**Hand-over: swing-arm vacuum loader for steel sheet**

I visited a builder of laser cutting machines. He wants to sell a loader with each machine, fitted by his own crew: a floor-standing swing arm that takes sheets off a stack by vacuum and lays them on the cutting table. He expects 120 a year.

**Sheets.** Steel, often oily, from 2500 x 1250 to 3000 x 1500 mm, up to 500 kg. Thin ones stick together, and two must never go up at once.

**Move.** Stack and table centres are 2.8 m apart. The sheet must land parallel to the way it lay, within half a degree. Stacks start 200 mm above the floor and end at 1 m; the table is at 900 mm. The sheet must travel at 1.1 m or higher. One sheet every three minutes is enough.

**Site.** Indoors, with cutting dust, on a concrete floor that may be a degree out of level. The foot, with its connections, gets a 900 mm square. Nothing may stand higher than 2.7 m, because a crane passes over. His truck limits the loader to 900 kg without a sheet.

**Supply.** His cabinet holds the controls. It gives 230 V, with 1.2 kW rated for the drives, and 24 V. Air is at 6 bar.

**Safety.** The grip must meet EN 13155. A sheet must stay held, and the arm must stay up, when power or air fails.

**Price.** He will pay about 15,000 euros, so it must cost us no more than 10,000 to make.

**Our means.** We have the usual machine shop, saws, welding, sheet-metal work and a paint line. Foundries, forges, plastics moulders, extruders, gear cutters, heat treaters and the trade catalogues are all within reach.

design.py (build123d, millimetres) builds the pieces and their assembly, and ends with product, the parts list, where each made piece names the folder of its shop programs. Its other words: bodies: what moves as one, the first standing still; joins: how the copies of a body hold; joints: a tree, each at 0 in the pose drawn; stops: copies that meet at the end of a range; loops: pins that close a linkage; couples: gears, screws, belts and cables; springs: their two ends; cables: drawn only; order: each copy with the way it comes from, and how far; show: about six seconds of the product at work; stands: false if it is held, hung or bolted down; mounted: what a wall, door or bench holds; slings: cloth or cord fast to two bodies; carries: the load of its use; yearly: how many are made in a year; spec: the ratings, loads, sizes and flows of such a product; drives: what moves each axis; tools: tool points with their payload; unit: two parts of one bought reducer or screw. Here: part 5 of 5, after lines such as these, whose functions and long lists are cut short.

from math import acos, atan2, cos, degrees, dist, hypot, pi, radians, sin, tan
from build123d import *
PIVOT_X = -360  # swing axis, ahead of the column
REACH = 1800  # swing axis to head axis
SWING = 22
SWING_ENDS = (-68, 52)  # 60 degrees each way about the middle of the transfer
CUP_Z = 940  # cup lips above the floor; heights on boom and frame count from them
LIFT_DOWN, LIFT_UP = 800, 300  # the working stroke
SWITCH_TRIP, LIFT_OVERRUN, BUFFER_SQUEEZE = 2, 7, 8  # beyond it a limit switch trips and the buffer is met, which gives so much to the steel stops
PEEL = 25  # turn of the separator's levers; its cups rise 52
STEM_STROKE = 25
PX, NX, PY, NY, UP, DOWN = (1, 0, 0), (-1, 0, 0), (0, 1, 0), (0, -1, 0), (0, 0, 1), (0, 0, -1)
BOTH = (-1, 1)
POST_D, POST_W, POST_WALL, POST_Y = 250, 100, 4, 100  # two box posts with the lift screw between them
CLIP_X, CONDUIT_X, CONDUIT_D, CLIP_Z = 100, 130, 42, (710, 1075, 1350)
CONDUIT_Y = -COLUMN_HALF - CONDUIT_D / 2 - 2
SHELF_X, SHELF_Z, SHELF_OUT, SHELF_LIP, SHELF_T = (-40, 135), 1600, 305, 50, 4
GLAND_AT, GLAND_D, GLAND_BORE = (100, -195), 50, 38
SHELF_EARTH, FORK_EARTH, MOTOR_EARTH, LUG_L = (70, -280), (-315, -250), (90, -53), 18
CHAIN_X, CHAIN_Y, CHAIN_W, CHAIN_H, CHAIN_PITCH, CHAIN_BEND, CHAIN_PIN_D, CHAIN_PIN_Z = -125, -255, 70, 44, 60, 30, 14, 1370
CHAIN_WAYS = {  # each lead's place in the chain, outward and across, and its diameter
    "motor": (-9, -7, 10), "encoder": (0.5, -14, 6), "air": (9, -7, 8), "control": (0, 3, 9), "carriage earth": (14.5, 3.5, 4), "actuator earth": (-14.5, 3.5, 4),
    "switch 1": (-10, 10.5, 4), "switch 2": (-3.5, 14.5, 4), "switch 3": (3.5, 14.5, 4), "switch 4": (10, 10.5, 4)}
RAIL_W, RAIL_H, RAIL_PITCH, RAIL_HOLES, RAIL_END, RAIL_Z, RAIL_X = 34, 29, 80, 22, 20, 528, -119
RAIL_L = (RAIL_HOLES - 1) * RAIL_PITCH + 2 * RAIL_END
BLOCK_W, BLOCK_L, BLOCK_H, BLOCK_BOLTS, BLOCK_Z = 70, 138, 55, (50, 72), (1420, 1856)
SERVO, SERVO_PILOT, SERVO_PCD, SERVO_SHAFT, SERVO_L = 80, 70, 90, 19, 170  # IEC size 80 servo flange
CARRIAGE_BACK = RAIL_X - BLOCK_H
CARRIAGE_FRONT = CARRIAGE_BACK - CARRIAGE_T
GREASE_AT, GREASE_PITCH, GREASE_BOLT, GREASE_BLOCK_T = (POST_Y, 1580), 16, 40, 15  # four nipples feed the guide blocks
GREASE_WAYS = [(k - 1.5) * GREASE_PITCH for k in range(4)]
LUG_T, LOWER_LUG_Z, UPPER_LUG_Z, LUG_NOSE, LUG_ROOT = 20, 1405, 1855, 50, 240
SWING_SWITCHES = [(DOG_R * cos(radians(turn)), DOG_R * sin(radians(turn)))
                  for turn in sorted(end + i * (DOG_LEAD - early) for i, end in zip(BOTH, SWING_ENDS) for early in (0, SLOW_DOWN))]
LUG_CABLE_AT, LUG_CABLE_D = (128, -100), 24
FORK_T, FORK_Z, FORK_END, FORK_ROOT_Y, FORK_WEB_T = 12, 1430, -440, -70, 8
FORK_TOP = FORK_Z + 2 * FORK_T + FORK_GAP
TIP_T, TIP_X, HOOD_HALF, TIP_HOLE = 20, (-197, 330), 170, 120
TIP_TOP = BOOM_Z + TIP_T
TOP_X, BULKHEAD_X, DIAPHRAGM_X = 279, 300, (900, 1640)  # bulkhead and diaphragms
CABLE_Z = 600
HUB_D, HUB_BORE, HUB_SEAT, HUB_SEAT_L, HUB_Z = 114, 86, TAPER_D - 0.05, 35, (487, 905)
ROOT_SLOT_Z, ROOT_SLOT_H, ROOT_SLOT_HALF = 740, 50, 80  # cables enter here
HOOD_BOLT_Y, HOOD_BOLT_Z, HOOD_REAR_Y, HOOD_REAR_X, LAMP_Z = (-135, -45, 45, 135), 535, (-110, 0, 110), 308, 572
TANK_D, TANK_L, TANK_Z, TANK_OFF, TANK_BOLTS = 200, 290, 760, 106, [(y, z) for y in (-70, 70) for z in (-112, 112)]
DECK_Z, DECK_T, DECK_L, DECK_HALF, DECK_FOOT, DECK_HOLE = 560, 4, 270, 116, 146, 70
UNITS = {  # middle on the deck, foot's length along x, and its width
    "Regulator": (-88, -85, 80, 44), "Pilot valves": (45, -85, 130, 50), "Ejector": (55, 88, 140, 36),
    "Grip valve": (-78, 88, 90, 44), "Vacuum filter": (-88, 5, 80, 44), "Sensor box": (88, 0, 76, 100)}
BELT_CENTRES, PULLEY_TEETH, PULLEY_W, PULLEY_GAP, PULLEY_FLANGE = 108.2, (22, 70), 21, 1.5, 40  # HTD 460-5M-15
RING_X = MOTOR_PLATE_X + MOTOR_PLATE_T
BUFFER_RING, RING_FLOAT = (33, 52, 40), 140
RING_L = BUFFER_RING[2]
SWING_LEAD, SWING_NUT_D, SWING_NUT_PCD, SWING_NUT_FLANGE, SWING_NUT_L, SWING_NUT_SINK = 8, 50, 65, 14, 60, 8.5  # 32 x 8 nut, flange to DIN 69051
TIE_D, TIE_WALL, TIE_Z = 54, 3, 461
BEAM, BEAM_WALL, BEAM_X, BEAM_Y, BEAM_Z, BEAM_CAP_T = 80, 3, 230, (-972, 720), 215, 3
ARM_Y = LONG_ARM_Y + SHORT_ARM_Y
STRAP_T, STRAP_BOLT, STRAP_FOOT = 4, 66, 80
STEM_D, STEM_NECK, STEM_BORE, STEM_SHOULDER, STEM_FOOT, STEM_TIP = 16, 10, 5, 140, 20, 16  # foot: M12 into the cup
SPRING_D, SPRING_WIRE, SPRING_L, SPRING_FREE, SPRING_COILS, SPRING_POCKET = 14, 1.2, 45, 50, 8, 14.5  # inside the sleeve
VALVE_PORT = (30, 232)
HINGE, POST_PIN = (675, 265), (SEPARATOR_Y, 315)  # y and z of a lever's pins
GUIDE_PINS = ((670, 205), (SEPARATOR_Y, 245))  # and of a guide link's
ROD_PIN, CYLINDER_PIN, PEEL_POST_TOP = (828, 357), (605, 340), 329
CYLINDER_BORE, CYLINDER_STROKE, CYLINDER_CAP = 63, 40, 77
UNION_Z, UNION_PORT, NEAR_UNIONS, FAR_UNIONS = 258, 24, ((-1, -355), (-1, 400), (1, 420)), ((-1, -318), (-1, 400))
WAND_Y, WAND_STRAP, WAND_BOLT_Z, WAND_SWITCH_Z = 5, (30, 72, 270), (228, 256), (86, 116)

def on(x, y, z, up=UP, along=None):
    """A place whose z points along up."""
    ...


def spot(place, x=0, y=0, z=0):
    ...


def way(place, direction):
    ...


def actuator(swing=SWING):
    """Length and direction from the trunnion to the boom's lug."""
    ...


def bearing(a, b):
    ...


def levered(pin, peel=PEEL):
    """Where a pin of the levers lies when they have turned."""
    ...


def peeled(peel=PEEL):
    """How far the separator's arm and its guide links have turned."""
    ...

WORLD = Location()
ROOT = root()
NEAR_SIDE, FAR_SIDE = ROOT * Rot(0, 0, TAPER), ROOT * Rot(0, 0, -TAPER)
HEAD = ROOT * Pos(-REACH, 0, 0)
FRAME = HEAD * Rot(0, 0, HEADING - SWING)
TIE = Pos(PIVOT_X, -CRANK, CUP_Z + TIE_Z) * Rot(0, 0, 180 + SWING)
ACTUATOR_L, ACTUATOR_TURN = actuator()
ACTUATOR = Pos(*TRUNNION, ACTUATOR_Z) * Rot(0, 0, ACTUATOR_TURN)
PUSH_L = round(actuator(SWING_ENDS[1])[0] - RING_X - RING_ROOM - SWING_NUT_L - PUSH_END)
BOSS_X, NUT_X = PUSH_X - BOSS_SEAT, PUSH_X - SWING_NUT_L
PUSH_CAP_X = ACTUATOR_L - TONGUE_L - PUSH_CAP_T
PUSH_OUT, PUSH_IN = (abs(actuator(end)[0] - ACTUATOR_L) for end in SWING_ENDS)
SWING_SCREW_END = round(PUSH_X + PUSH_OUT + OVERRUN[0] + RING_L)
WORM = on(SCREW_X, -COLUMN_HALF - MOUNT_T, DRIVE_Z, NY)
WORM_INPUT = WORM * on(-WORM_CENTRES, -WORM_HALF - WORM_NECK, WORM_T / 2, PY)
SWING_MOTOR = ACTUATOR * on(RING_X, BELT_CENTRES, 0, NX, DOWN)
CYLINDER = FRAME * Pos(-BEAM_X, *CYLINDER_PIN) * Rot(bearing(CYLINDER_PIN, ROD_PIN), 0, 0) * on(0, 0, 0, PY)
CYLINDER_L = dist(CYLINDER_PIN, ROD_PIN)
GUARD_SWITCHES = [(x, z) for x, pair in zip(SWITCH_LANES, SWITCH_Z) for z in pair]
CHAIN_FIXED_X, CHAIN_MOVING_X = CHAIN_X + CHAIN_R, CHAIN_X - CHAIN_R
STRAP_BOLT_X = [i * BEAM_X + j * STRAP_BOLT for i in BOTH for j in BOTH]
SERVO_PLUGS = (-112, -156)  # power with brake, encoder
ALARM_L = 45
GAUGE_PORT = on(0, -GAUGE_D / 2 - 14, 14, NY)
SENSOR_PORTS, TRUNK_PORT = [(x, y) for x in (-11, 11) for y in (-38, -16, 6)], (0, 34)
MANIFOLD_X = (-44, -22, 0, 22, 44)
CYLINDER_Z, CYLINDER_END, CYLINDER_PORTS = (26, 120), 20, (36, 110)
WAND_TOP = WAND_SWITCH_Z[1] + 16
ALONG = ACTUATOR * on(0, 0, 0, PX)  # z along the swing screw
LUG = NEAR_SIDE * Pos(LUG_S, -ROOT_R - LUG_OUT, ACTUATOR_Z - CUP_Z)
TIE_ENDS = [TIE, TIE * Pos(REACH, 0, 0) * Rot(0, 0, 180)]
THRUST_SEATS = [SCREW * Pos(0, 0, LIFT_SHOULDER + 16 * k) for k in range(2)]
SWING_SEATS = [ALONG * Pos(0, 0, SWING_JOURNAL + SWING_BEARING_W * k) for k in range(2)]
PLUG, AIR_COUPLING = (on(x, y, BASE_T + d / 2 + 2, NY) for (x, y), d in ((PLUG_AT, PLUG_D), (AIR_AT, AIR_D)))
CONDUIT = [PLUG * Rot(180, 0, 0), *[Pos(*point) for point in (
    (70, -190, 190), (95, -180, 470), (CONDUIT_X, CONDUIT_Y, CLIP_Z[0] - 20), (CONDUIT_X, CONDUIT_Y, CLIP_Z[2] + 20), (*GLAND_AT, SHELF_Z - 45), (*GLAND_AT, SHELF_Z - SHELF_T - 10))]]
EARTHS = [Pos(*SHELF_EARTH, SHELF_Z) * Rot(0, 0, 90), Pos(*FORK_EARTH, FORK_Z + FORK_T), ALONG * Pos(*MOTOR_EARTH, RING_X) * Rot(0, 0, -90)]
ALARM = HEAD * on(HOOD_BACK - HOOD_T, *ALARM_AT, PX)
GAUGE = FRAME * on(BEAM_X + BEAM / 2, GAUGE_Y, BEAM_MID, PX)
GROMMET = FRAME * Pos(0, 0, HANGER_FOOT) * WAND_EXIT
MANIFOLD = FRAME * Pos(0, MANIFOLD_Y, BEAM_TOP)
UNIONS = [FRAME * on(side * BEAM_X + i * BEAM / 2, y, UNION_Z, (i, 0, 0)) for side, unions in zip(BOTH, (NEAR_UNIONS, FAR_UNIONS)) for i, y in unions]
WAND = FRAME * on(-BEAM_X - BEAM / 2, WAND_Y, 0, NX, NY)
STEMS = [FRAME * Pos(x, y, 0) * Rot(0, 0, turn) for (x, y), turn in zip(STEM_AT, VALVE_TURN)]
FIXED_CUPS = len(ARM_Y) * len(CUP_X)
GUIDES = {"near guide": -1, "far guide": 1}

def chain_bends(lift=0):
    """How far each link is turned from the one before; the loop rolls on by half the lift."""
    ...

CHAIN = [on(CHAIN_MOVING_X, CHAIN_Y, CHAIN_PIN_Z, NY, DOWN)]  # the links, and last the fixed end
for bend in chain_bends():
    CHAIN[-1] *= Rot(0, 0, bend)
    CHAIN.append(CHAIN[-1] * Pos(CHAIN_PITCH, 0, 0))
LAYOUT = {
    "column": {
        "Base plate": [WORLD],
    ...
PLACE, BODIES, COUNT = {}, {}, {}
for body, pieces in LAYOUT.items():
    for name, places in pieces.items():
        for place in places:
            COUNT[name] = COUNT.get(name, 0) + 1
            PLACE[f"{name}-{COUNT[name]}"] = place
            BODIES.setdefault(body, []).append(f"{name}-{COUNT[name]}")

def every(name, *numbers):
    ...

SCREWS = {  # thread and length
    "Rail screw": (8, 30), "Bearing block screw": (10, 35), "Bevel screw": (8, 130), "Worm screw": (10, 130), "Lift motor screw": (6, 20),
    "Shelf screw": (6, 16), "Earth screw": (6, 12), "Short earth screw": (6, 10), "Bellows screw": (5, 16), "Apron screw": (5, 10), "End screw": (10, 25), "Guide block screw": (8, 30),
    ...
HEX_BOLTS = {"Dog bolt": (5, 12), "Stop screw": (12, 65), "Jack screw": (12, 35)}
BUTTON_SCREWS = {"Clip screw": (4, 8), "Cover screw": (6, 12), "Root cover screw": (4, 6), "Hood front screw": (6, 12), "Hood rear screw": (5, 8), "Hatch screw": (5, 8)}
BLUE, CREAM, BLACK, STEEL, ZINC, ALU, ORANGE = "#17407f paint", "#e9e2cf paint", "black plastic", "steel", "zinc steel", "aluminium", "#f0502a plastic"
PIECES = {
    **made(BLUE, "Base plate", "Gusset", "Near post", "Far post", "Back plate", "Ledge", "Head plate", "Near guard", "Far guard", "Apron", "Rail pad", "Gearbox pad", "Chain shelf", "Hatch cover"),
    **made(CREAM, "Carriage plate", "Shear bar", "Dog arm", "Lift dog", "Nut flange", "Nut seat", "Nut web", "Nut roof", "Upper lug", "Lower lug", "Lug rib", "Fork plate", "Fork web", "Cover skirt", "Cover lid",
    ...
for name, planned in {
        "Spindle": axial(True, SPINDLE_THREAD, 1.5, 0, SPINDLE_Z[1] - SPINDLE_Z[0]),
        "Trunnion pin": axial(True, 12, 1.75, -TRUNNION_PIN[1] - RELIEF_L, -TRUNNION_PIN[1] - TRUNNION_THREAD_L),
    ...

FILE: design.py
def joined(kind, ones, others):
    """Each of ones to the one other copy, or to its own."""
    return [[a, b, kind] for a, b in zip(ones, others * len(ones) if len(others) == 1 else others)]


def welds(other, *names):
    return joined("weld", [copy for name in names for copy in (every(name) if name in COUNT else [name])], [other])


CROSS_ARMS = every("Long arm") + every("Short arm")
# All welds are MIG fillets or corner seams; hood and pivot cover are stitched and dressed.
# Screws in tapped holes and the trunnion pins are set with thread locker, the cup valves with thread sealant.
# The screws of rails and guide blocks are of class 12.9, tightened to 40 N m on bare seats.
# The dog arms are welded on after the carriage's back is milled. The worm gearbox is shimmed level on its pad; the coupling takes the offset.
JOINS = [
    *welds("Base plate-1", "Near post", "Far post", "Back plate", "Apron", "Gusset", "Near guard", "Far guard"),
    *welds("Near post-1", "Back plate", "Head plate", "Near guard", "Gearbox pad", "Chain shelf", "Ledge-1", "Ledge-2", "Rail pad-1", "Gusset-5", "Gusset-7"),
    *welds("Far post-1", "Back plate", "Head plate", "Far guard", "Ledge-3", "Ledge-4", "Rail pad-2", "Gusset-6", "Gusset-8"),
    *welds("Near guard-1", "Apron", "Gusset-1", "Gusset-3"), *welds("Far guard-1", "Apron", "Gusset-2", "Gusset-4"),
    *welds("Nut flange-1", "Nut seat", "Nut web", "Nut roof"), *welds("Nut seat-1", "Nut web"), *welds("Nut roof-1", "Nut web"),
    *welds("Carriage plate-1", "Upper lug", "Lower lug", "Lug rib", "Fork plate", "Fork web", "Shear bar", "Dog arm"), *welds("Fork web-1", "Fork plate"),
    *joined("weld", every("Lift dog"), every("Dog arm")),
    *welds("Lower lug-1", "Lug rib-1", "Lug rib-2"), *welds("Upper lug-1", "Lug rib-3", "Lug rib-4"), *welds("Cover lid-1", "Cover skirt"),
    *welds("Boom bottom-1", "Tip plate", "Hub", "Middle diaphragm", "Root diaphragm", "Boom side"), *welds("Tip plate-1", "Bulkhead", "Hood bar", "Boom side"),
    *welds("Front lug frame-1", "Tip plate", "Boom side"), *welds("Rear lug frame-1", "Boom bottom", "Boom side"),
    *welds("Boom side-1", "Bulkhead", "Middle diaphragm", "Root diaphragm", "Lug pad"), *welds("Boom side-2", "Bulkhead", "Middle diaphragm", "Root diaphragm"),
    *welds("Hub-1", "Hub web"), *joined("weld", every("Hub web"), every("Boom side")),
    *welds("Boom top-1", "Boom side", "Hub"), *welds("Lug pad-1", "Lug cheek"), *welds("Hood wrap-1", "Hood side"),
    *welds("Push tube-1", "Nut boss", "Push flange"), *welds("Push cap-1", "Tongue"), ["Buffer ring-2", "Guide piston-1", "glue"], *welds("Tie tube-1", "Tie stud", "LH tie stud"),
    *welds("Hanger base-1", "Hanger tube", "Hanger fin", "Hanger bar", "Hanger cleat"), *welds("Hanger top-1", "Hanger tube", "Hanger fin"), *welds("Hanger tube-1", "Hanger fin"),
    *welds("Near beam-1", "Beam cap-1", "Beam cap-2", "Cylinder lug"), *welds("Far beam-1", "Beam cap-3", "Beam cap-4"),
    *joined("weld", every("Hinge sleeve"), [carrier for carrier in ("Near beam-1", "Far beam-1", *every("Peel post")) for _ in BOTH]),
    *joined("press", every("Hinge bush"), [sleeve for sleeve in every("Hinge sleeve") for _ in BOTH]),
    *[join for name in ("Hanger crush tube", "Cleat crush tube") for join in joined("weld", every(name), ["Near beam-1"] * 4 + ["Far beam-1"] * 4)],
    *joined("weld", every("Strap crush tube"), [arm for arm in CROSS_ARMS for _ in STRAP_BOLT_X]), *welds("Separator arm-1", "Peel post"), *welds("Lever tube-1", "Lever"),
    *joined("weld", every("Guide link"), [stay for stay in every("Link stay") for _ in BOTH]), *joined("weld", every("Post cap"), every("Peel post")),
    *joined("press", every("Trunnion bush"), every("Fork plate")), ["Tongue bush-1", "Tongue-1", "press"],
    *joined("press", every("Taper cup") + every("Hub seal"), ["Hub-1"]),
    ["Foot inner ring-1", "Lift screw-1", "press"], *joined("press", every("Small key", 3, 4), ["Pinion shaft-1"]),
    *joined("clamp", every("Edge trim"), ["Root cover-1"]), ["Sight plug-1", "Near post-1", "press"],
    *joined("press", every("Cable clamp"), ["Chain shelf-1", *every("Fork plate")]), *joined("glue", every("Strap liner"), [strap for strap in every("Strap") for _ in BOTH]),
    ["Plug clip-1", "Plug-1", "clamp"], ["Air clip-1", "Air coupling-1", "clamp"],
    ["Small key-1", "Lift screw-1", "press"], ["Small key-2", "Drive shaft-1", "press"], ["Large key-1", "Drive shaft-1", "press"], ["Pulley key-1", "Swing screw-1", "press"],
    *joined("press", every("Tube plug"), [arm for arm in CROSS_ARMS + every("Separator arm") for _ in BOTH]), *joined("press", every("Round plug"), ["Lever tube-1"])]


def joint(name, kind, on_body, moves, place, axis=UP, **more):
    return {"name": name, "type": kind, "on": on_body, "moves": moves, "at": spot(place), "axis": way(place, axis), **more}


SWING_RANGE = [end - SWING for end in SWING_ENDS]
LIFT_RANGE = [-LIFT_DOWN - LIFT_OVERRUN, LIFT_UP + LIFT_OVERRUN]
ARM_TILT, GUIDE_TURN = peeled()
JOINTS = [
    joint("lift", "slide", "column", "carriage", Pos(RAIL_X, 0, sum(BLOCK_Z) / 2), range=LIFT_RANGE),
    joint("swing", "hinge", "carriage", "boom", ROOT * Pos(0, 0, sum(HUB_Z) / 2), range=SWING_RANGE),
    joint("head", "hinge", "boom", "frame", HEAD * Pos(0, 0, TIE_Z), range=[-SWING_RANGE[1], -SWING_RANGE[0]]),
    joint("tie rod", "hinge", "carriage", "tie rod", TIE, range=SWING_RANGE),
    joint("separator", "hinge", "frame", "levers", FRAME * on(0, *HINGE, PX), range=[0, PEEL]),
    joint("separator arm", "hinge", "levers", "separator", FRAME * on(0, *POST_PIN, PX), range=[ARM_TILT - PEEL, 0]),
    *[joint(name, "hinge", "frame", name, FRAME * on(side * BEAM_X, *GUIDE_PINS[0], PX), range=[0, GUIDE_TURN]) for name, side in GUIDES.items()],
    joint("lift screw", "hinge", "column", "lift screw", THRUST_SEATS[1]),
    joint("drive shaft", "hinge", "column", "drive shaft", WORM),
    joint("lift rotor", "hinge", "column", "lift rotor", WORM_INPUT),
    joint("trunnion", "hinge", "carriage", "trunnion", ACTUATOR, range=[actuator(end)[1] - ACTUATOR_TURN for end in SWING_ENDS]),
    joint("push tube", "slide", "trunnion", "push tube", ALONG * Pos(0, 0, NUT_X), range=[-PUSH_IN, PUSH_OUT]),
    joint("swing screw", "hinge", "trunnion", "swing screw", SWING_SEATS[1]),
    joint("buffer ring", "slide", "swing screw", "buffer ring", ALONG * Pos(0, 0, RING_X + RING_FLOAT), range=[-RING_FLOAT, NUT_X - RING_X - RING_FLOAT - RING_L]),
    joint("swing rotor", "hinge", "trunnion", "swing rotor", ALONG * Pos(BELT_CENTRES, 0, RING_X)),
    joint("cylinder", "hinge", "frame", "cylinder", CYLINDER, PX, range=[0, bearing(CYLINDER_PIN, levered(ROD_PIN)) - bearing(CYLINDER_PIN, ROD_PIN)]),
    joint("piston", "slide", "cylinder", "piston", CYLINDER * Pos(0, 0, CYLINDER_Z[1]), range=[-CYLINDER_STROKE, 0]),
    *[joint(f"chain link {k}", "hinge", f"chain link {k - 1}" if k > 1 else "carriage", f"chain link {k}", CHAIN[k - 1], range=[-3 - bend, CHAIN_BEND + 3 - bend], limp=True)
      for k, bend in enumerate(chain_bends(), 1)],
    *[joint(f"stem {k}", "slide", "frame" if k <= FIXED_CUPS else "separator", f"stem {k}", stem * Pos(0, 0, STEM_SHOULDER), range=[0, STEM_STROKE]) for k, stem in enumerate(STEMS, 1)]]


# ---------------------------------------------------------------- Cables and tubes
def at(body, place, x, y, z, direction=None):
    return body, Vector(spot(place, x, y, z)), direction and Vector(way(place, direction)).normalized()


def lead(d, finish, *stations):
    """A station without a direction takes the one between its neighbours."""
    points = [point for _, point, _ in stations]
    between = lambda k: ((points[k] - points[k - 1]).normalized() + (points[k + 1] - points[k]).normalized()).normalized()
    return {"d": d, "finish": finish, "through": [[body, tuple(point), tuple(direction or between(k))] for k, (body, point, direction) in enumerate(stations)]}


def fixed(*station):
    return at("column", WORLD, *station)


def riding(*station):
    return at("carriage", WORLD, *station)


def boomed(*station):
    return at("boom", HEAD, *station)


def hung(*station):
    return at("frame", FRAME, *station)


CONDUIT_WAYS = {  # each lead's place in the conduit, which they fill to under a half
    "lift motor": (0, 12), "lift encoder": (-9, 10), "motor": (3, -12), "encoder": (4, 4), "control": (11, -2), "column earth": (12, -10), "carriage earth": (3, -4), "actuator earth": (-1, -1),
    "lift switch 1": (-6, 0), "lift switch 2": (-2, 4), "lift switch 3": (10, 11), "lift switch 4": (14, 6), "switch 1": (-4, -5), "switch 2": (-8, -9), "switch 3": (-13, -7), "switch 4": (-15, -1)}


def in_conduit(x=0, y=0):
    return [at("column", place, x, y, 0, UP) for place in CONDUIT]


def gland(name):
    """From the plug through the conduit and out of its gland."""
    x, y = CONDUIT_WAYS[name]
    return [*in_conduit(x, y), fixed(GLAND_AT[0] + x, GLAND_AT[1] + y, SHELF_Z + 15, UP)]


def in_sleeve(y=0):
    """The lift motor's two leads share a sleeve."""
    return [fixed(x, side + y, z, direction) for x, side, z, direction in ((45, -225, 1700, (-1, -0.3, 0.8)), (-35, -245, 1805, UP), (10, -240, 1905, (0.6, 0, 1)))]


def beside_conduit():
    x, y = CONDUIT_X + CONDUIT_D / 2 + 6.5, CONDUIT_Y - 4
    return [at("column", AIR_COUPLING, 0, 0, 0, DOWN), fixed(112, -205, 170, UP), fixed(120, -212, 470, UP), fixed(x, y, CLIP_Z[0] - 20, UP), fixed(x, y, CLIP_Z[2] + 20, UP),
            fixed(SHELF_X[1] + 10, -215, SHELF_Z + 10, UP)]


def greased(k, y, z, *points):
    """From a way of the nipple block through the carriage plate and along its back to the end of a guide block."""
    x, start, toward = CARRIAGE_BACK + 14, (GREASE_AT[0], GREASE_AT[1] + GREASE_WAYS[k]), 1 if z > GREASE_AT[1] else -1
    return lead(4, "white plastic", riding(CARRIAGE_FRONT, *start, PX), riding(CARRIAGE_BACK, *start, PX), *[riding(x, *point) for point in points],
                riding(x, y, z - toward * BLOCK_L / 2, (0, 0, toward)))

def chained(name):
    """Up the column, over the shelf, through the drag chain and up through the fork's lower plate."""
    (out, y, _), before = CHAIN_WAYS[name], gland(name) if name in CONDUIT_WAYS else beside_conduit()
    links = [at(f"chain link {k}", CHAIN[k - 1], CHAIN_PITCH / 2, -out, -y, NX) for k in range(len(CHAIN) - 1, 0, -1)]
    a, b, y, start = CHAIN_FIXED_X + out, CHAIN_MOVING_X - out, CHAIN_Y + y, before[-1][1]
    return [*before, fixed((start.X + a) / 2, (start.Y + y) / 2, SHELF_Z + 72), fixed(a, y, SHELF_Z + 15, DOWN), fixed(a, y, SHELF_Z - 20, DOWN), *links,
            riding(b, y, FORK_Z - 20, UP), riding(b, y, FORK_Z + FORK_T + 4, UP)]


def up_fork(name):
    out, y, _ = CHAIN_WAYS[name]
    return riding(CHAIN_MOVING_X - out, CHAIN_Y + y, FORK_TOP + 8, UP)


def into_boom(name, z, side):
    """Up through the fork, round the hub inside the root cover, through a slack loop for the swing and along the boom to the hood."""
    return [up_fork(name), riding(-234, -170, CUP_Z + z, PY), riding(-252, -62, CUP_Z + z), riding(-279, 0, CUP_Z + z),
            boomed(REACH, 79, z, NX), boomed(DIAPHRAGM_X[1], 45, z - 10), boomed(1450, -60, 570 + side / 3), boomed(1200, 70, 530 + side / 3),
            boomed(DIAPHRAGM_X[0], side, CABLE_Z + 10), boomed(BULKHEAD_X, side, CABLE_Z, NX)]


def out_of_fork(z):
    return [riding(-228, CHAIN_Y - 55, FORK_Z + z, NY), riding(-214, -440, FORK_Z + z), riding(-211, -560, FORK_Z - 20)]


def to_swing_motor(z, plug):
    return [*out_of_fork(z), at("trunnion", SWING_MOTOR, 290, 30, plug + 90), at("trunnion", SWING_MOTOR, 180, 0, plug, NX), at("trunnion", SWING_MOTOR, 56, 0, plug, NX)]


def port(name, x, y, z, direction=UP):
    return boomed(UNITS[name][0] + x, UNITS[name][1] + y, DECK_Z + z, direction)


def arch(a, b, rise):
    """Between two ports that look up."""
    middle = (a[1] + b[1]) / 2
    return [a, ("boom", Vector(middle.X, middle.Y, max(a[1].Z, b[1].Z) + rise), Vector(b[1].X - a[1].X, b[1].Y - a[1].Y, 0).normalized()), (b[0], b[1], Vector(DOWN))]


def down_hanger(start, x, y, rise):
    """From a port down through the deck, the slewing ring and the hanger."""
    return [*arch(start, boomed(x, y, start[1].Z - CUP_Z, UP), rise), boomed(x, y, TIP_TOP, DOWN)]


def valve(k):
    return at(f"stem {k}", STEMS[k - 1], VALVE_PORT[0], 0, VALVE_PORT[1], NX)


def union(k, direction, inward=False):
    centre = Vector(spot(UNIONS[k], z=8))
    out = Vector(way(FRAME, direction))
    return "frame", centre + out * UNION_PORT, out * (-1 if inward else 1)


def outlet(k):
    return at("frame", MANIFOLD, MANIFOLD_X[k], 0, -42, DOWN)


def tubing(start, end, *points):
    return lead(8, ORANGE, start, *[hung(*point) for point in points], end)


RUBBER, AIR, EARTH = "black rubber", "#2a6fd0 plastic", "#8fae2a plastic"
# Supply rails, all from the cabinet, through the plug at the base and the conduit:
#   drive output 230 V, 4 A rated and 12 A peak a motor, on a screened 10 mm chain cable (4 G 0.75, and 2 x 0.5 for the brake), behind a 6 A breaker for each drive;
#   the stop button's two channels remove it (safe torque off), as does the motor's thermal sensor, which reports through the encoder;
#   24 V behind a 3 A fuse for brakes, valves, switches, lamp and alarm; each drive's brake output opens its brake, which closes without power;
#   5 V 0.2 A from each drive for its encoder. Air at 6 bar, 200 l/min, comes by its own coupling.
# Column, carriage and actuator each have a 4 mm2 earth lead on a screw of its own, on bare metal; boom and frame carry 24 V only.
# Lift motor and brake: lift drive, lift power lead. Lift encoder: lift drive, its own screened lead.
# Swing motor, brake and encoder: swing drive, the same two leads through the drag chain.
# Four lift and four swing switches (slow-down and limit for each end): PLC inputs, a three-core lead each.
# The control lead has twelve cores, to twelve of the trunk socket's nineteen pins: 24 V, 0 V, earth and nine signals, at most two to a socket.
#   PLC outputs: four valve coils (two leads), the lamp, and the alarm's arming. PLC inputs: the vacuum switch's two points and the wand switch.
# At rest the first pilot valve feeds the ejector and the third holds the separator down; the second has two coils and throws the grip valve
# either way. The ejector has a check valve, so a stop or a loss of air keeps the sheet held.
# Only the cups' hand valves lie between the cups and the vacuum switch, so a cup that leaks holds back the grip signal and the lift.
# The alarm sounds when the vacuum falls or the 24 V fails while it is armed, from its own battery.
CABLES = [
    lead(CONDUIT_D, RUBBER, *in_conduit()), lead(22, RUBBER, *in_sleeve()),
    # lift motor: power and brake, encoder
    lead(10, RUBBER, *gland("lift motor"), *in_sleeve(3), fixed(36, -230, 1970, UP), at("column", WORM_INPUT, 56, 0, SERVO_PLUGS[0], NX)),
    lead(6, RUBBER, *gland("lift encoder"), *in_sleeve(-5), fixed(19, -238, 1940, UP), at("column", WORM_INPUT, 56, 0, SERVO_PLUGS[1], NX)),
    # grease to the guide blocks
    greased(0, POST_Y, BLOCK_Z[0], (POST_Y, 1538, DOWN)), greased(1, -POST_Y, BLOCK_Z[0], (82, 1570, NY), (0, 1550, NY), (-POST_Y, 1505, DOWN)),
    greased(2, -POST_Y, BLOCK_Z[1], (82, 1586, NY), (0, 1570, NY), (-POST_Y, 1660, UP)), greased(3, POST_Y, BLOCK_Z[1], (POST_Y, 1622, UP)),
    # lift switches
    *[lead(4, RUBBER, at("column", switch, 0, 0, 50, UP), fixed(x + 22, -214, z, PX), fixed(-70, -165, z + 25), *([fixed(-56, -160, z + 90, UP), fixed(-56, -160, SHELF_Z + 10, UP)] if z < SHELF_Z else []),
           fixed(30, -165, 1680 - 5 * k), *[(body, point, -way_up) for body, point, way_up in gland(f"lift switch {k + 1}")[::-1]]) for k, (switch, (x, z)) in enumerate(zip(LAYOUT["column"]["Lift switch"], GUARD_SWITCHES))],
    # earth to the column, the carriage and the actuator
    lead(4, EARTH, *gland("column earth"), fixed(96, -222, SHELF_Z + 42), at("column", EARTHS[0], LUG_L + 14, 0, 5), at("column", EARTHS[0], LUG_L, 0, 3, NX)),
    lead(4, EARTH, *chained("carriage earth"), riding(-268, -249, FORK_Z + 38), at("carriage", EARTHS[1], LUG_L + 10, 0, 5), at("carriage", EARTHS[1], LUG_L, 0, 3, NX)),
    lead(4, EARTH, *chained("actuator earth"), *out_of_fork(74), at("trunnion", SWING_MOTOR, 250, 30, -30), at("trunnion", EARTHS[2], 70, 0, 3, NX),
         at("trunnion", EARTHS[2], LUG_L, 0, 3, NX)),
    # swing motor: power and brake, encoder
    lead(10, RUBBER, *chained("motor"), *to_swing_motor(57, SERVO_PLUGS[0])),
    lead(6, RUBBER, *chained("encoder"), *to_swing_motor(66, SERVO_PLUGS[1])),
    # swing switches
    *[lead(4, RUBBER, *chained(f"switch {k + 1}"), up_fork(f"switch {k + 1}"), riding(-225 + i, -170 + j, 1720),
           *[riding(PIVOT_X + LUG_CABLE_AT[0] + i, LUG_CABLE_AT[1] + j, UPPER_LUG_Z + z, UP) for z in (-10, 35)],
           riding((PIVOT_X * 2 + LUG_CABLE_AT[0] + x) / 2 - 10, (LUG_CABLE_AT[1] + y) / 2, 1930), at("carriage", switch, 0, 0, 50, DOWN))
      for k, ((i, j), switch, (x, y)) in enumerate(zip([(-4, -4), (4, -4), (4, 4), (-4, 4)], LAYOUT["carriage"]["Swing switch"], SWING_SWITCHES))],
    # air and control lead to the hood
    lead(8, "#c8322a plastic", *chained("air"), *into_boom("air", ROOT_SLOT_Z + 10, -20),
         boomed(150, -48, 635), boomed(20, -48, 690), boomed(-70, -70, 715), port("Regulator", -18, 0, 94, DOWN)),
    lead(9, RUBBER, *chained("control"), *into_boom("control", ROOT_SLOT_Z - 10, 20), boomed(205, 25, 618), boomed(132, 32, 646, NX), port("Sensor box", *TRUNK_PORT, 40, DOWN)),
    # in the hood: air to the valves, the ejector and the grip valve
    lead(8, AIR, *arch(port("Regulator", 18, 0, 94), port("Pilot valves", -36, 15, 62), 32)),
    lead(8, AIR, *arch(port("Pilot valves", -12, 14, 62), port("Ejector", -38, 0, 58), 70)),
    *[lead(4, AIR, *arch(port("Pilot valves", 12, 14 * i, 62), port("Grip valve", 8 * i, -13, 62), 92 - 7 * i)) for i in BOTH],
    # vacuum: ejector, reservoir, grip valve, filter, manifold
    lead(10, ORANGE, port("Ejector", -8, 0, 58), boomed(5, 78, 705, UP), boomed(74, 70, TANK_Z, PX)),
    lead(10, ORANGE, boomed(74, 30, TANK_Z, NX), boomed(-25, 70, 725), port("Grip valve", 18, 6, 62, DOWN)),
    lead(10, ORANGE, *arch(port("Grip valve", -18, 6, 62), port("Vacuum filter", -15, 8, 84), 35)),
    lead(10, ORANGE, *down_hanger(port("Vacuum filter", 15, 8, 84), 0, 0, 37), hung(0, 0, 335, DOWN), at("frame", MANIFOLD, 0, 28, -16, NY)),
    # vacuum to the alarm and the gauge
    lead(6, ORANGE, boomed(74, -30, TANK_Z, NX), boomed(40, -40, 800, UP), boomed(110, -60, 905), at("boom", ALARM, -15, 0, -ALARM_L - 12, UP)),
    lead(6, ORANGE, at("frame", MANIFOLD, MANIFOLD_X[3], -26, -16, NY), hung(70, -165, 245), hung(160, -120, 180), hung(255, -30, 160), at("frame", GAUGE * GAUGE_PORT, 0, 0, 0, DOWN)),
    # valves, vacuum switch, lamp and alarm to the sensor box
    *[lead(5, RUBBER, *arch(port("Sensor box", *socket, 40), port("Pilot valves", -36, y, 62), rise)) for socket, y, rise in zip(SENSOR_PORTS, (-17, -2), (42, 54))],
    lead(4, RUBBER, *arch(port("Sensor box", *SENSOR_PORTS[5], 40), port("Vacuum filter", 0, -13, 96), 50)),
    lead(4, RUBBER, port("Sensor box", *SENSOR_PORTS[3], 40), boomed(50, -44, 645), boomed(-40, -42, 600), boomed(-105, -40, 580, NX), boomed(-138, -18, 575), boomed(TIP_X[0] + 40, 0, LAMP_Z, NX)),
    lead(4, RUBBER, port("Sensor box", *SENSOR_PORTS[4], 40), boomed(72, -10, 690), boomed(50, -5, 780), boomed(110, -25, 910), at("boom", ALARM, 15, 0, -ALARM_L - 12, UP)),
    # wand switch
    lead(6, RUBBER, *down_hanger(port("Sensor box", *SENSOR_PORTS[2], 40), -2, 16, 45), hung(0, 14, 420, DOWN), at("frame", GROMMET, 0, 0, -12, UP), at("frame", GROMMET, 0, 0, 8, UP),
         hung(-200, -85, 372), hung(-280, -30, 335), hung(-292, WAND_Y, 240, DOWN), at("frame", WAND, 0, WAND_TOP + 14, STRAP_T + 12, NY)),
    # separator cylinder
    *[lead(6, ORANGE, *down_hanger(port("Pilot valves", 36, i * 14, 62), 12 * i + 4, -16, 50), hung(14 * i, 6, 310, DOWN), hung(-60 + 8 * i, 110, 258), hung(-130 + 8 * i, 260, 262),
           hung(-110 + 8 * i, 440, 310), at("cylinder", CYLINDER, 105 + 8 * i, 0, z - 50), at("cylinder", CYLINDER, CYLINDER_CAP / 2 + 14, 0, z, NX)) for i, z in zip(BOTH, CYLINDER_PORTS)],
    # manifold to the cross unions
    tubing(outlet(0), union(0, PY, True), (-110, -130, 150), (-260, -200, 125), (-320, -255, 190)),
    tubing(outlet(1), union(1, DOWN, True), (-70, 40, 135), (-170, 260, 110), (-262, 385, 150)),
    tubing(outlet(2), union(2, DOWN, True), (-30, 40, 125), (-90, 260, 120), (-165, 405, 160)),
    tubing(outlet(3), union(4, DOWN, True), (50, 40, 135), (110, 260, 120), (170, 385, 160)),
    tubing(outlet(4), union(3, DOWN, True), (80, -150, 150), (160, -290, 160)),
    # cross unions to the cups
    tubing(union(0, UP), valve(1), (-310, -440, 400), (-345, -620, 385), (-385, -850, 265)),
    tubing(union(0, NY), valve(5), (-310, -500, 250), (-290, -590, 200), (-200, -590, 180), (-110, -510, 215)),
    tubing(union(0, DOWN), valve(4), (-320, -372, 195), (-375, -385, 240)),
    tubing(union(3, NY), valve(2), (172, -520, 240), (172, -700, 245), (165, -900, 330), (185, -1040, 300), (130, -1020, 235)),
    tubing(union(3, UP), valve(3), (172, -380, 318), (165, -540, 250), (165, -700, 256), (190, -860, 330), (330, -900, 320), (440, -895, 260)),
    tubing(union(3, PY), valve(6), (170, -250, 245), (200, -255, 170), (330, -310, 180), (440, -390, 235)),
    tubing(union(1, NY), valve(7), (-305, 300, 260), (-345, 220, 240)),
    tubing(union(1, PY), valve(10), (-305, 480, 250), (-360, 515, 235)),
    tubing(union(1, UP), valve(13), (-320, 460, 335), (-410, 620, 280), (-448, 750, 240)),
    tubing(union(2, NY), valve(8), (-160, 320, 250), (-110, 222, 235)),
    tubing(union(2, PY), valve(11), (-150, 490, 250), (-90, 515, 235)),
    tubing(union(2, UP), valve(14), (-140, 470, 330), (-40, 620, 285), (-2, 750, 240)),
    tubing(union(4, NY), valve(9), (170, 330, 275), (220, 310, 335), (330, 275, 290)),
    tubing(union(4, PY), valve(12), (170, 470, 275), (220, 495, 335), (330, 510, 285)),
    tubing(union(4, UP), valve(15), (230, 450, 360), (390, 620, 300), (448, 750, 240))]


# ---------------------------------------------------------------- Order of assembly
def put(copies, direction=UP, travel=100, frame=WORLD, **more):
    return {"put": every(copies) if copies in tuple(COUNT) else [copies] if isinstance(copies, str) else copies, "from": way(frame, direction), "travel": travel, **more}


def home(name, *numbers, travel=None):
    """Screws, nuts and pins go in along their own axes."""
    sets, length = {}, {**SCREWS, **BUTTON_SCREWS, **HEX_BOLTS}.get(name, (0, 20))[1]
    for copy in every(name, *numbers):
        sets.setdefault(tuple(round(v, 6) + 0 for v in way(PLACE[copy], UP)), []).append(copy)
    return [{"put": copies, "from": direction, "travel": travel or length + 5} for direction, copies in sets.items()]


def group(name, first, *steps):
    return {"group": name, "steps": [{"put": [first] if isinstance(first, str) else first}, *steps]}


def cups(first, last, under, over):
    """Holders, sleeves, stems and cups of one or more arms."""
    numbers = range(first, last + 1)
    these = lambda name: every(name, *numbers)
    return [put(these("Cup holder"), under, 30), put(these("U-bolt"), over, 80), *home("U-bolt nut", *range(2 * first - 1, 2 * last + 1)),
            put(these("Stem sleeve"), UP, 60), *home("Sleeve nut", *numbers, travel=50), put(these("Stem spring"), DOWN, 75), put(these("Stem"), DOWN, 100),
            *home("Stem nut", *numbers), *home("Cup valve", *numbers), put(these("Sealing ring"), DOWN, 25), put(these("Cup plate") + these("Cup"), DOWN, 25)]


def crush_tubes(k, *kinds):
    """The four of each kind in the k-th beam or arm."""
    return [step for kind in kinds for step in home(f"{kind} crush tube", *range(4 * k - 3, 4 * k + 1), travel=100)]


def bushed(k):
    """The two sleeves of the k-th beam or post, and their bushes."""
    return [*home("Hinge sleeve", 2 * k - 1, 2 * k, travel=100), *home("Hinge bush", *range(4 * k - 3, 4 * k + 1))]


ARMS = range(1, len(ARM_Y) + 1)
PISTON_IN = PUSH_CAP_X - SWING_SCREW_END + RING_L + 5  # from the push tube's mouth; the fitter runs the nut back until the tip is at hand
ORDER = [
    {"put": ["Base plate-1"]},
    group("near post", "Near post-1", put(every("Ledge", 1, 2), PY), put("Rail pad-1", NX)),
    group("far post", "Far post-1", put(every("Ledge", 3, 4), NY), put("Rail pad-2", NX)),
    put("@near post"), put("@far post"), put("Back plate", PX), put("Head plate"), put("Gearbox pad", NY), put("Near guard", NY), put("Far guard", PY),
    put("Apron", NX), put("Chain shelf", NY), put(every("Gusset", 1, 2), NX), put(every("Gusset", 3, 5), NY), put(every("Gusset", 4, 6), PY), put(every("Gusset", 7, 8), PX),
    put("Rail", NX), *home("Rail screw"),
    *[{"put": every("Guide block", k, k + 1), "path": [[0, 0, RAIL_Z + RAIL_L + BLOCK_L / 2 + 3 - z], [-100, 0, 0]]} for k, z in zip((1, 3), BLOCK_Z)],
    group("nut bracket", "Nut flange-1", put("Nut seat", PX), put("Nut web"), put("Nut roof")),
    group("lift screw", ["Lift screw-1", "Lift nut-1"], put("@nut bracket", UP, 760), *home("Lift nut screw"), *home("Grease nipple", 1, travel=10),
          put("Bearing block-1", UP, 170), put("Thrust shim", UP, 150), *[put([inner, outer], UP, 150) for inner, outer in zip(every("Thrust inner ring"), every("Thrust outer ring"))],
          *home("Lift locknut", travel=120), put("Bearing cap", UP, 120), put("Small key-1", PX, 20), put(["Bevel case-1", "Bevel wheel-1", "Bevel pinion-1"], UP, 100), *home("Bevel screw"),
          put(["Foot inner ring-1", "Foot outer ring-1"], DOWN, 30), put("Bearing block-2", DOWN, 40), *home("Buffer", travel=25),
          *home("Jam nut", 1, 2, 3, 4), *home("Stop screw"), *home("Block shim")),
    put("@lift screw", NX, 350), *home("Block washer"), *home("Bearing block screw"), *home("Hatch cover"), *home("Hatch screw"),
    group("pinion shaft", "Pinion shaft-1", put(every("Small key", 3, 4), PX, 20)),
    group("drive shaft", "Drive shaft-1", put(["Small key-2", "Large key-1"], PX, 20), put([*every("Coupling hub"), "Coupling spider-1"], PY, 30), put("@pinion shaft", PY, 30), *home("Coupling screw")),
    put("@drive shaft", NY, 160),
    put(["Worm case-1", "Worm wheel-1", "Worm-1"], NY, 140), *home("Worm screw"), *home("End washer"), *home("End screw"), *home("Sight plug"),
    put(["Lift motor-1", "Lift rotor-1"], DOWN, 45), *home("Lift motor screw", travel=SERVO_L + 25), *home("Lift switch"), *home("Lift switch nut", travel=40),
    group("carriage", "Carriage plate-1", put("Lower lug", NX), put("Upper lug", NX), put("Lug rib", NX), put("Fork web", NY), put("Fork plate", NX),
          put("Shear bar", PX), put("Dog arm", PX), put("Lift dog", NY), *home("Trunnion bush"), *home("Jam nut", 5, 6, 7, 8), *home("Jack screw"),
          *home("Grease block"), *home("Grease block screw")),
    put("@carriage", NX), *home("Guide block screw"), *home("Bracket screw"),
    put("Upper bellows", NX), put("Lower bellows", NX), *home("Bellows screw"), *home("Apron screw"),
    put("Fixed chain end", DOWN), *home("Shelf screw"), put(["Moving chain end-1", *every("Chain pin", 1, 2)], DOWN), *home("Fork screw"),
    put("Cable clamp", UP, 20), *home("Earth lug", 1, 2), *home("Earth screw"), *home("Earth nut"),
    # Each link is snapped on with its cheeks sprung apart
    *[{"put": BODIES[f"chain link {k}"], "in_place": "opened"} for k in range(1, len(CHAIN))],
    group("boom", "Boom bottom-1", put("Tip plate", NX, 50, HEAD), put("Hub"), put("Bulkhead"), put("Front lug frame"), put("Rear lug frame"), put("Middle diaphragm"), put("Root diaphragm"), put("Hood bar"),
          put("Boom side-1", NY, 50, HEAD), put("Boom side-2", PY, 50, HEAD), put("Hub web"), put("Boom top"), put("Lug pad", NY, 50, NEAR_SIDE), put("Lug cheek", NY, 50, NEAR_SIDE),
          put(["Taper cup-1", "Taper cone-1"], DOWN, 45), put(["Taper cup-2", "Taper cone-2"], UP, 45), *home("Hub seal"), put("Spindle spacer", DOWN, 20), *home("Grease nipple", 2, travel=10),
          put("Swing dog"), *home("Dog washer"), *home("Dog bolt"), put("Root cover", PX, 100, ROOT), *home("Root cover screw"),
          *[{"put": [trim], "path": [way(PLACE[trim], (0, 0, 10)), way(ROOT, (100, 0, 0))]} for trim in every("Edge trim")]),
    put("@boom", NX, 300, ROOT), put("Spindle", UP, 520), *home("Spindle washer", travel=30), *home("Spindle nut"), put("Keeper", UP, 30), *home("Keeper screw"),
    *home("Swing switch", travel=40), *home("Swing switch nut", travel=30),
    group("pivot cover", "Cover skirt-1", put("Cover lid")), put("@pivot cover", NX, 320), *home("Cover screw"),
    group("push tube", "Push tube-1", put("Nut boss", DOWN, 30, ALONG), put("Push flange", UP, 30, ALONG)),
    group("eye", "Push cap-1", put("Tongue", UP, 30, ALONG), put("Tongue bush", UP, 30), put("Lug sleeve", UP, 30)),
    group("guide piston", "Guide piston-1", put("Buffer ring-2", DOWN, 20, ALONG)),
    group("motor plate", "Motor plate-1", put(["Swing motor-1", "Swing rotor-1"], UP, 50, ALONG), *home("Swing motor screw"), *home("Earth lug", 3), *home("Short earth screw"),
          put("Small pulley", DOWN, 30, ALONG), *home("Set screw")),
    group("trunnion", "Trunnion-1", put("Swing shim", UP, 40, ALONG), *[put([inner, outer], UP, 40, ALONG) for inner, outer in zip(every("Swing inner ring"), every("Swing outer ring"))]),
    group("actuator", ["Swing screw-1", "Swing nut-1"], put("@push tube", UP, PUSH_L, ALONG), *home("Swing nut screw"), *home("Grease nipple", 3, travel=10),
          put("@guide piston", UP, PISTON_IN, ALONG), *home("Piston locknut", travel=PISTON_IN), put("@eye", UP, 30, ALONG), *home("Push cap screw"),
          put("Buffer ring-1", DOWN, 280, ALONG), put("@motor plate", DOWN, 120, ALONG), put("Pulley key", PX, 15, ALONG), put("Large pulley", DOWN, 85, ALONG),
          {"put": ["Belt-1"], "in_place": "wound"},  # an endless belt, looped over both pulleys
          put("Belt case", DOWN, 90, ALONG), put("@trunnion", DOWN, 50, ALONG), *home("Case washer"), *home("Long case screw"), *home("Short case screw"), *home("Swing locknut", travel=40)),
    put("@actuator", NY, 250), *home("Trunnion pin", travel=45), *home("Link pin", 2, travel=95), *home("Link washer", 2, travel=40), *home("Link nut", 2, travel=40),
    group("hanger", "Hanger base-1", put("Hanger tube"), put("Hanger fin"), put("Hanger top"), put("Hanger bar", DOWN), put("Hanger cleat", DOWN),
          {"put": ["Grommet-1"], "in_place": "opened"},  # it is squeezed into its hole
          put(["Slewing outer ring-1", "Slewing inner ring-1"]), *home("Outer ring screw"), *home("Grease nipple", 4), put("Manifold", DOWN), *home("Manifold screw")),
    group("near beam", "Near beam-1", *home("Beam cap", 1, 2), *bushed(1), put("Cylinder lug"), *crush_tubes(1, "Hanger", "Cleat")),
    group("far beam", "Far beam-1", *home("Beam cap", 3, 4), *bushed(2), *crush_tubes(2, "Hanger", "Cleat")),
    group("levers", "Lever tube-1", put("Lever-2", NX, 120, FRAME), put("Lever-1", NX, 30, FRAME), put("Lever-3", PX, 120, FRAME), put("Lever-4", PX, 30, FRAME), *home("Round plug")),
    *[group(name, f"Link stay-{k}", put(f"Guide link-{2 * k - 1}", NX, 30, FRAME), put(f"Guide link-{2 * k}", PX, 30, FRAME)) for k, name in enumerate(GUIDES, 1)],
    group("separator", "Separator arm-1", put("Peel post"), put("Post cap"), *bushed(3), *bushed(4), *home("Tube plug", 9, 10), *cups(FIXED_CUPS + 1, len(STEMS), UP, DOWN)),
    *[group(f"cross arm {k}", CROSS_ARMS[k - 1], *crush_tubes(k, "Strap"), *home("Tube plug", 2 * k - 1, 2 * k), *cups(3 * k - 2, 3 * k, DOWN, UP)) for k in ARMS],
    group("cup frame", "@hanger",
          put(["@near beam"], DOWN), put(["@far beam"], DOWN), *home("Hanger bolt"), *home("Hanger nut"), *home("Cleat bolt"), *home("Cleat nut", travel=16),
          *[put(f"@cross arm {k}", DOWN) for k in ARMS], put("Strap liner", UP, 20), {"put": every("Strap"), "path": [way(FRAME, (0, -12, 0)), [0, 0, 90]]}, *home("Strap bolt"), *home("Strap nut"),
          put("@levers"), *[put(f"@{name}", DOWN) for name in GUIDES], *home("Hinge pin", 3, 4, 7, 9, travel=110),
          put("@separator", DOWN, 150), *home("Hinge pin", 5, 6, 8, 10, travel=110),
          put(["Cylinder barrel-1", "Cylinder rod-1"]), put("Eye spacer"), *home("Hinge pin", 1, 2, travel=110), put("Hinge clip", NY, 20, FRAME),
          *home("Cross union"), *home("Union screw"), *home("Vacuum gauge"), *home("Gauge screw"), *home("Wand strap"), *home("Wand strap screw"), *home("Wand switch"), *home("Wand switch screw")),
    put("@cup frame", DOWN), *home("Inner ring screw"),
    group("tie rod", "Tie tube-1", put("Tie stud-1", NX, 40, TIE), put("LH tie stud-1", PX, 40, TIE), put("Tie nut-1", NX, 55, TIE), put("LH tie nut-1", PX, 55, TIE),
          put(["Root rod end-1", "Rod end ball-1"], NX, 45, TIE), put(["Head rod end-1", "LH rod end ball-1"], PX, 45, TIE)),
    put("@tie rod", PY, 150, TIE), put("Link spacer", PY, 80, TIE), {"put": ["Link pin-1"], "path": [[0, 0, 95], [-120, 0, 0]]}, *home("Link pin", 3, travel=95),
    *home("Link washer", 1, 3, travel=40), *home("Link nut", 1, 3, travel=40),
    put("Reservoir", NX, 200, HEAD), *home("Reservoir screw"),
    group("valve deck", "Valve deck-1", *[put(name) for name in UNITS], *home("Unit screw")),
    {"put": ["@valve deck"], "path": [[0, 0, 45], way(HEAD, (-400, 0, 0))]}, *home("Deck screw"),
    group("hood", "Hood wrap-1", put("Hood side-1", NY, 30, HEAD), put("Hood side-2", PY, 30, HEAD), *home("Lamp", travel=50), put("Vacuum alarm", NX, 30, HEAD), *home("Lamp nut", travel=50)),
    put("@hood", NX, 520, HEAD), *home("Hood front screw"), *home("Hood rear screw"),
    group("plug", "Plug-1", put("Plug clip", PY, 45)), group("air coupling", "Air coupling-1", put("Air clip", PY, 30)), put(["@plug"]), put(["@air coupling"]),
    put("Conduit clip", NY), *home("Clip screw"), put("Conduit gland", DOWN, 25), *home("Gland nut"),
    put("Steel sheet", DOWN)]


def lifting(start, end):
    step = 1 if end > start else -1
    heights = [2 * CHAIN_PITCH * k for k in range(start + step, end + step, step)]
    rolled = lambda lift: {f"chain link {k}": now - drawn for k, (now, drawn) in enumerate(zip(chain_bends(lift), chain_bends()), 1) if k not in (1, 18)}
    return [{"move": {"lift": lift, **rolled(lift)}, "seconds": 0.2, "steady": True} for lift in heights]


product = {
    "name": "Swing arm vacuum sheet loader, 500 kg",
    "yearly": 120,
    "pieces": PIECES,
    "bodies": BODIES,
    "joins": JOINS,
    "joints": JOINTS,
    "loops": [{"between": ["tie rod", "frame"], "at": spot(TIE_ENDS[1]), "axis": UP},
              {"between": ["push tube", "boom"], "at": spot(LUG), "axis": UP},
              {"between": [f"chain link {len(CHAIN) - 1}", "column"], "at": spot(CHAIN[-1]), "axis": NY},
              *[{"between": [name, "separator"], "at": spot(FRAME, side * BEAM_X, *GUIDE_PINS[1]), "axis": way(FRAME, PX)} for name, side in GUIDES.items()],
              {"between": ["piston", "levers"], "at": spot(CYLINDER, z=CYLINDER_L), "axis": way(FRAME, PX)}],
    "couples": [{"follows": "lift screw", "drive": "lift", "ratio": -36, "between": ["Lift screw-1", "Lift nut-1"], "unit": True},
                {"follows": "drive shaft", "drive": "lift screw", "ratio": 1, "between": ["Bevel pinion-1", "Bevel wheel-1"], "unit": True},
                {"follows": "lift rotor", "drive": "drive shaft", "ratio": 15, "between": ["Worm-1", "Worm wheel-1"], "unit": True},
                {"follows": "swing screw", "drive": "push tube", "ratio": -360 / SWING_LEAD, "between": ["Swing screw-1", "Swing nut-1"], "unit": True},
                {"follows": "swing rotor", "drive": "swing screw", "between": ["Small pulley-1", "Large pulley-1"], "belt": "Belt-1"}],
    "stops": [{"joint": "lift", "at": LIFT_RANGE[1], "between": ["Nut roof-1", "Buffer-1"]}, {"joint": "lift", "at": LIFT_RANGE[0], "between": ["Nut seat-1", "Buffer-2"]},
              *[{"joint": f"stem {k}", "at": end, "between": [f"{piece}-{k}", f"Stem sleeve-{k}"]} for k in range(1, len(STEMS) + 1) for end, piece in ((0, "Stem nut"), (STEM_STROKE, "Stem"))]],
    "springs": [{"copy": f"Stem spring-{k}", "from": [f"stem {k}", spot(stem, z=STEM_SHOULDER)], "to": ["frame" if k <= FIXED_CUPS else "separator", spot(stem, z=STEM_SHOULDER + SPRING_L)]}
                for k, stem in enumerate(STEMS, 1)],
    "slings": [[name, "column", "carriage"] for name in ("Upper bellows-1", "Lower bellows-1")],
    # Lift: 1.91 N m x 15 x 2 pi / 10 mm x 0.65. Swing: 1.91 N m x 70 / 22 x 2 pi / 8 mm x 0.87 on the shortest lever, 0.162 m; its speed is that on the longest.
    # Both drives limit the torque to twice the rated one. Separator: 6 bar on the rod's side, on a lever of 0.08 m.
    "drives": [{"joint": "lift", "by": ["Lift motor-1", "Lift rotor-1"], "rated": 11700, "peak": 23000, "speed": 33, "brake": True},
               {"joint": "swing", "by": ["Swing motor-1", "Swing rotor-1"], "rated": 670, "peak": 1340, "speed": 15, "brake": True},
               {"joint": "separator", "by": ["Cylinder barrel-1", "Cylinder rod-1"], "rated": 120, "peak": 134, "speed": 30}],
    "tools": [{"on": "Hanger base-1", "at": spot(FRAME), "payload_kg": 500}],
    "carries": [{"on": every("Cup plate"), "newtons": 4900}],
    "cables": CABLES,
    "order": ORDER,
    "show": [*lifting(0, -4), {"move": {"separator": PEEL}, "seconds": 0.5}, *lifting(-4, 2), {"move": {"separator": 0, "swing": -85}, "seconds": 1.8},
             *lifting(2, -1), {"move": {"swing": 0}, "seconds": 1.5}, *lifting(-1, 0)],
    "stands": False,
    "mounted": ["Base plate-1"],
    # The flow is vacuum, 0.6 bar below the atmosphere, through one of fifteen like stems
    "spec": {"grams": 715000, "volts": 230, "watts": 1200,
             "flows": [{"of": "air", "bar": 0.6, "in": spot(STEMS[0], z=11), "out": spot(STEMS[0], VALVE_PORT[0] - 2, 0, VALVE_PORT[1]), "bore": 4}]}}
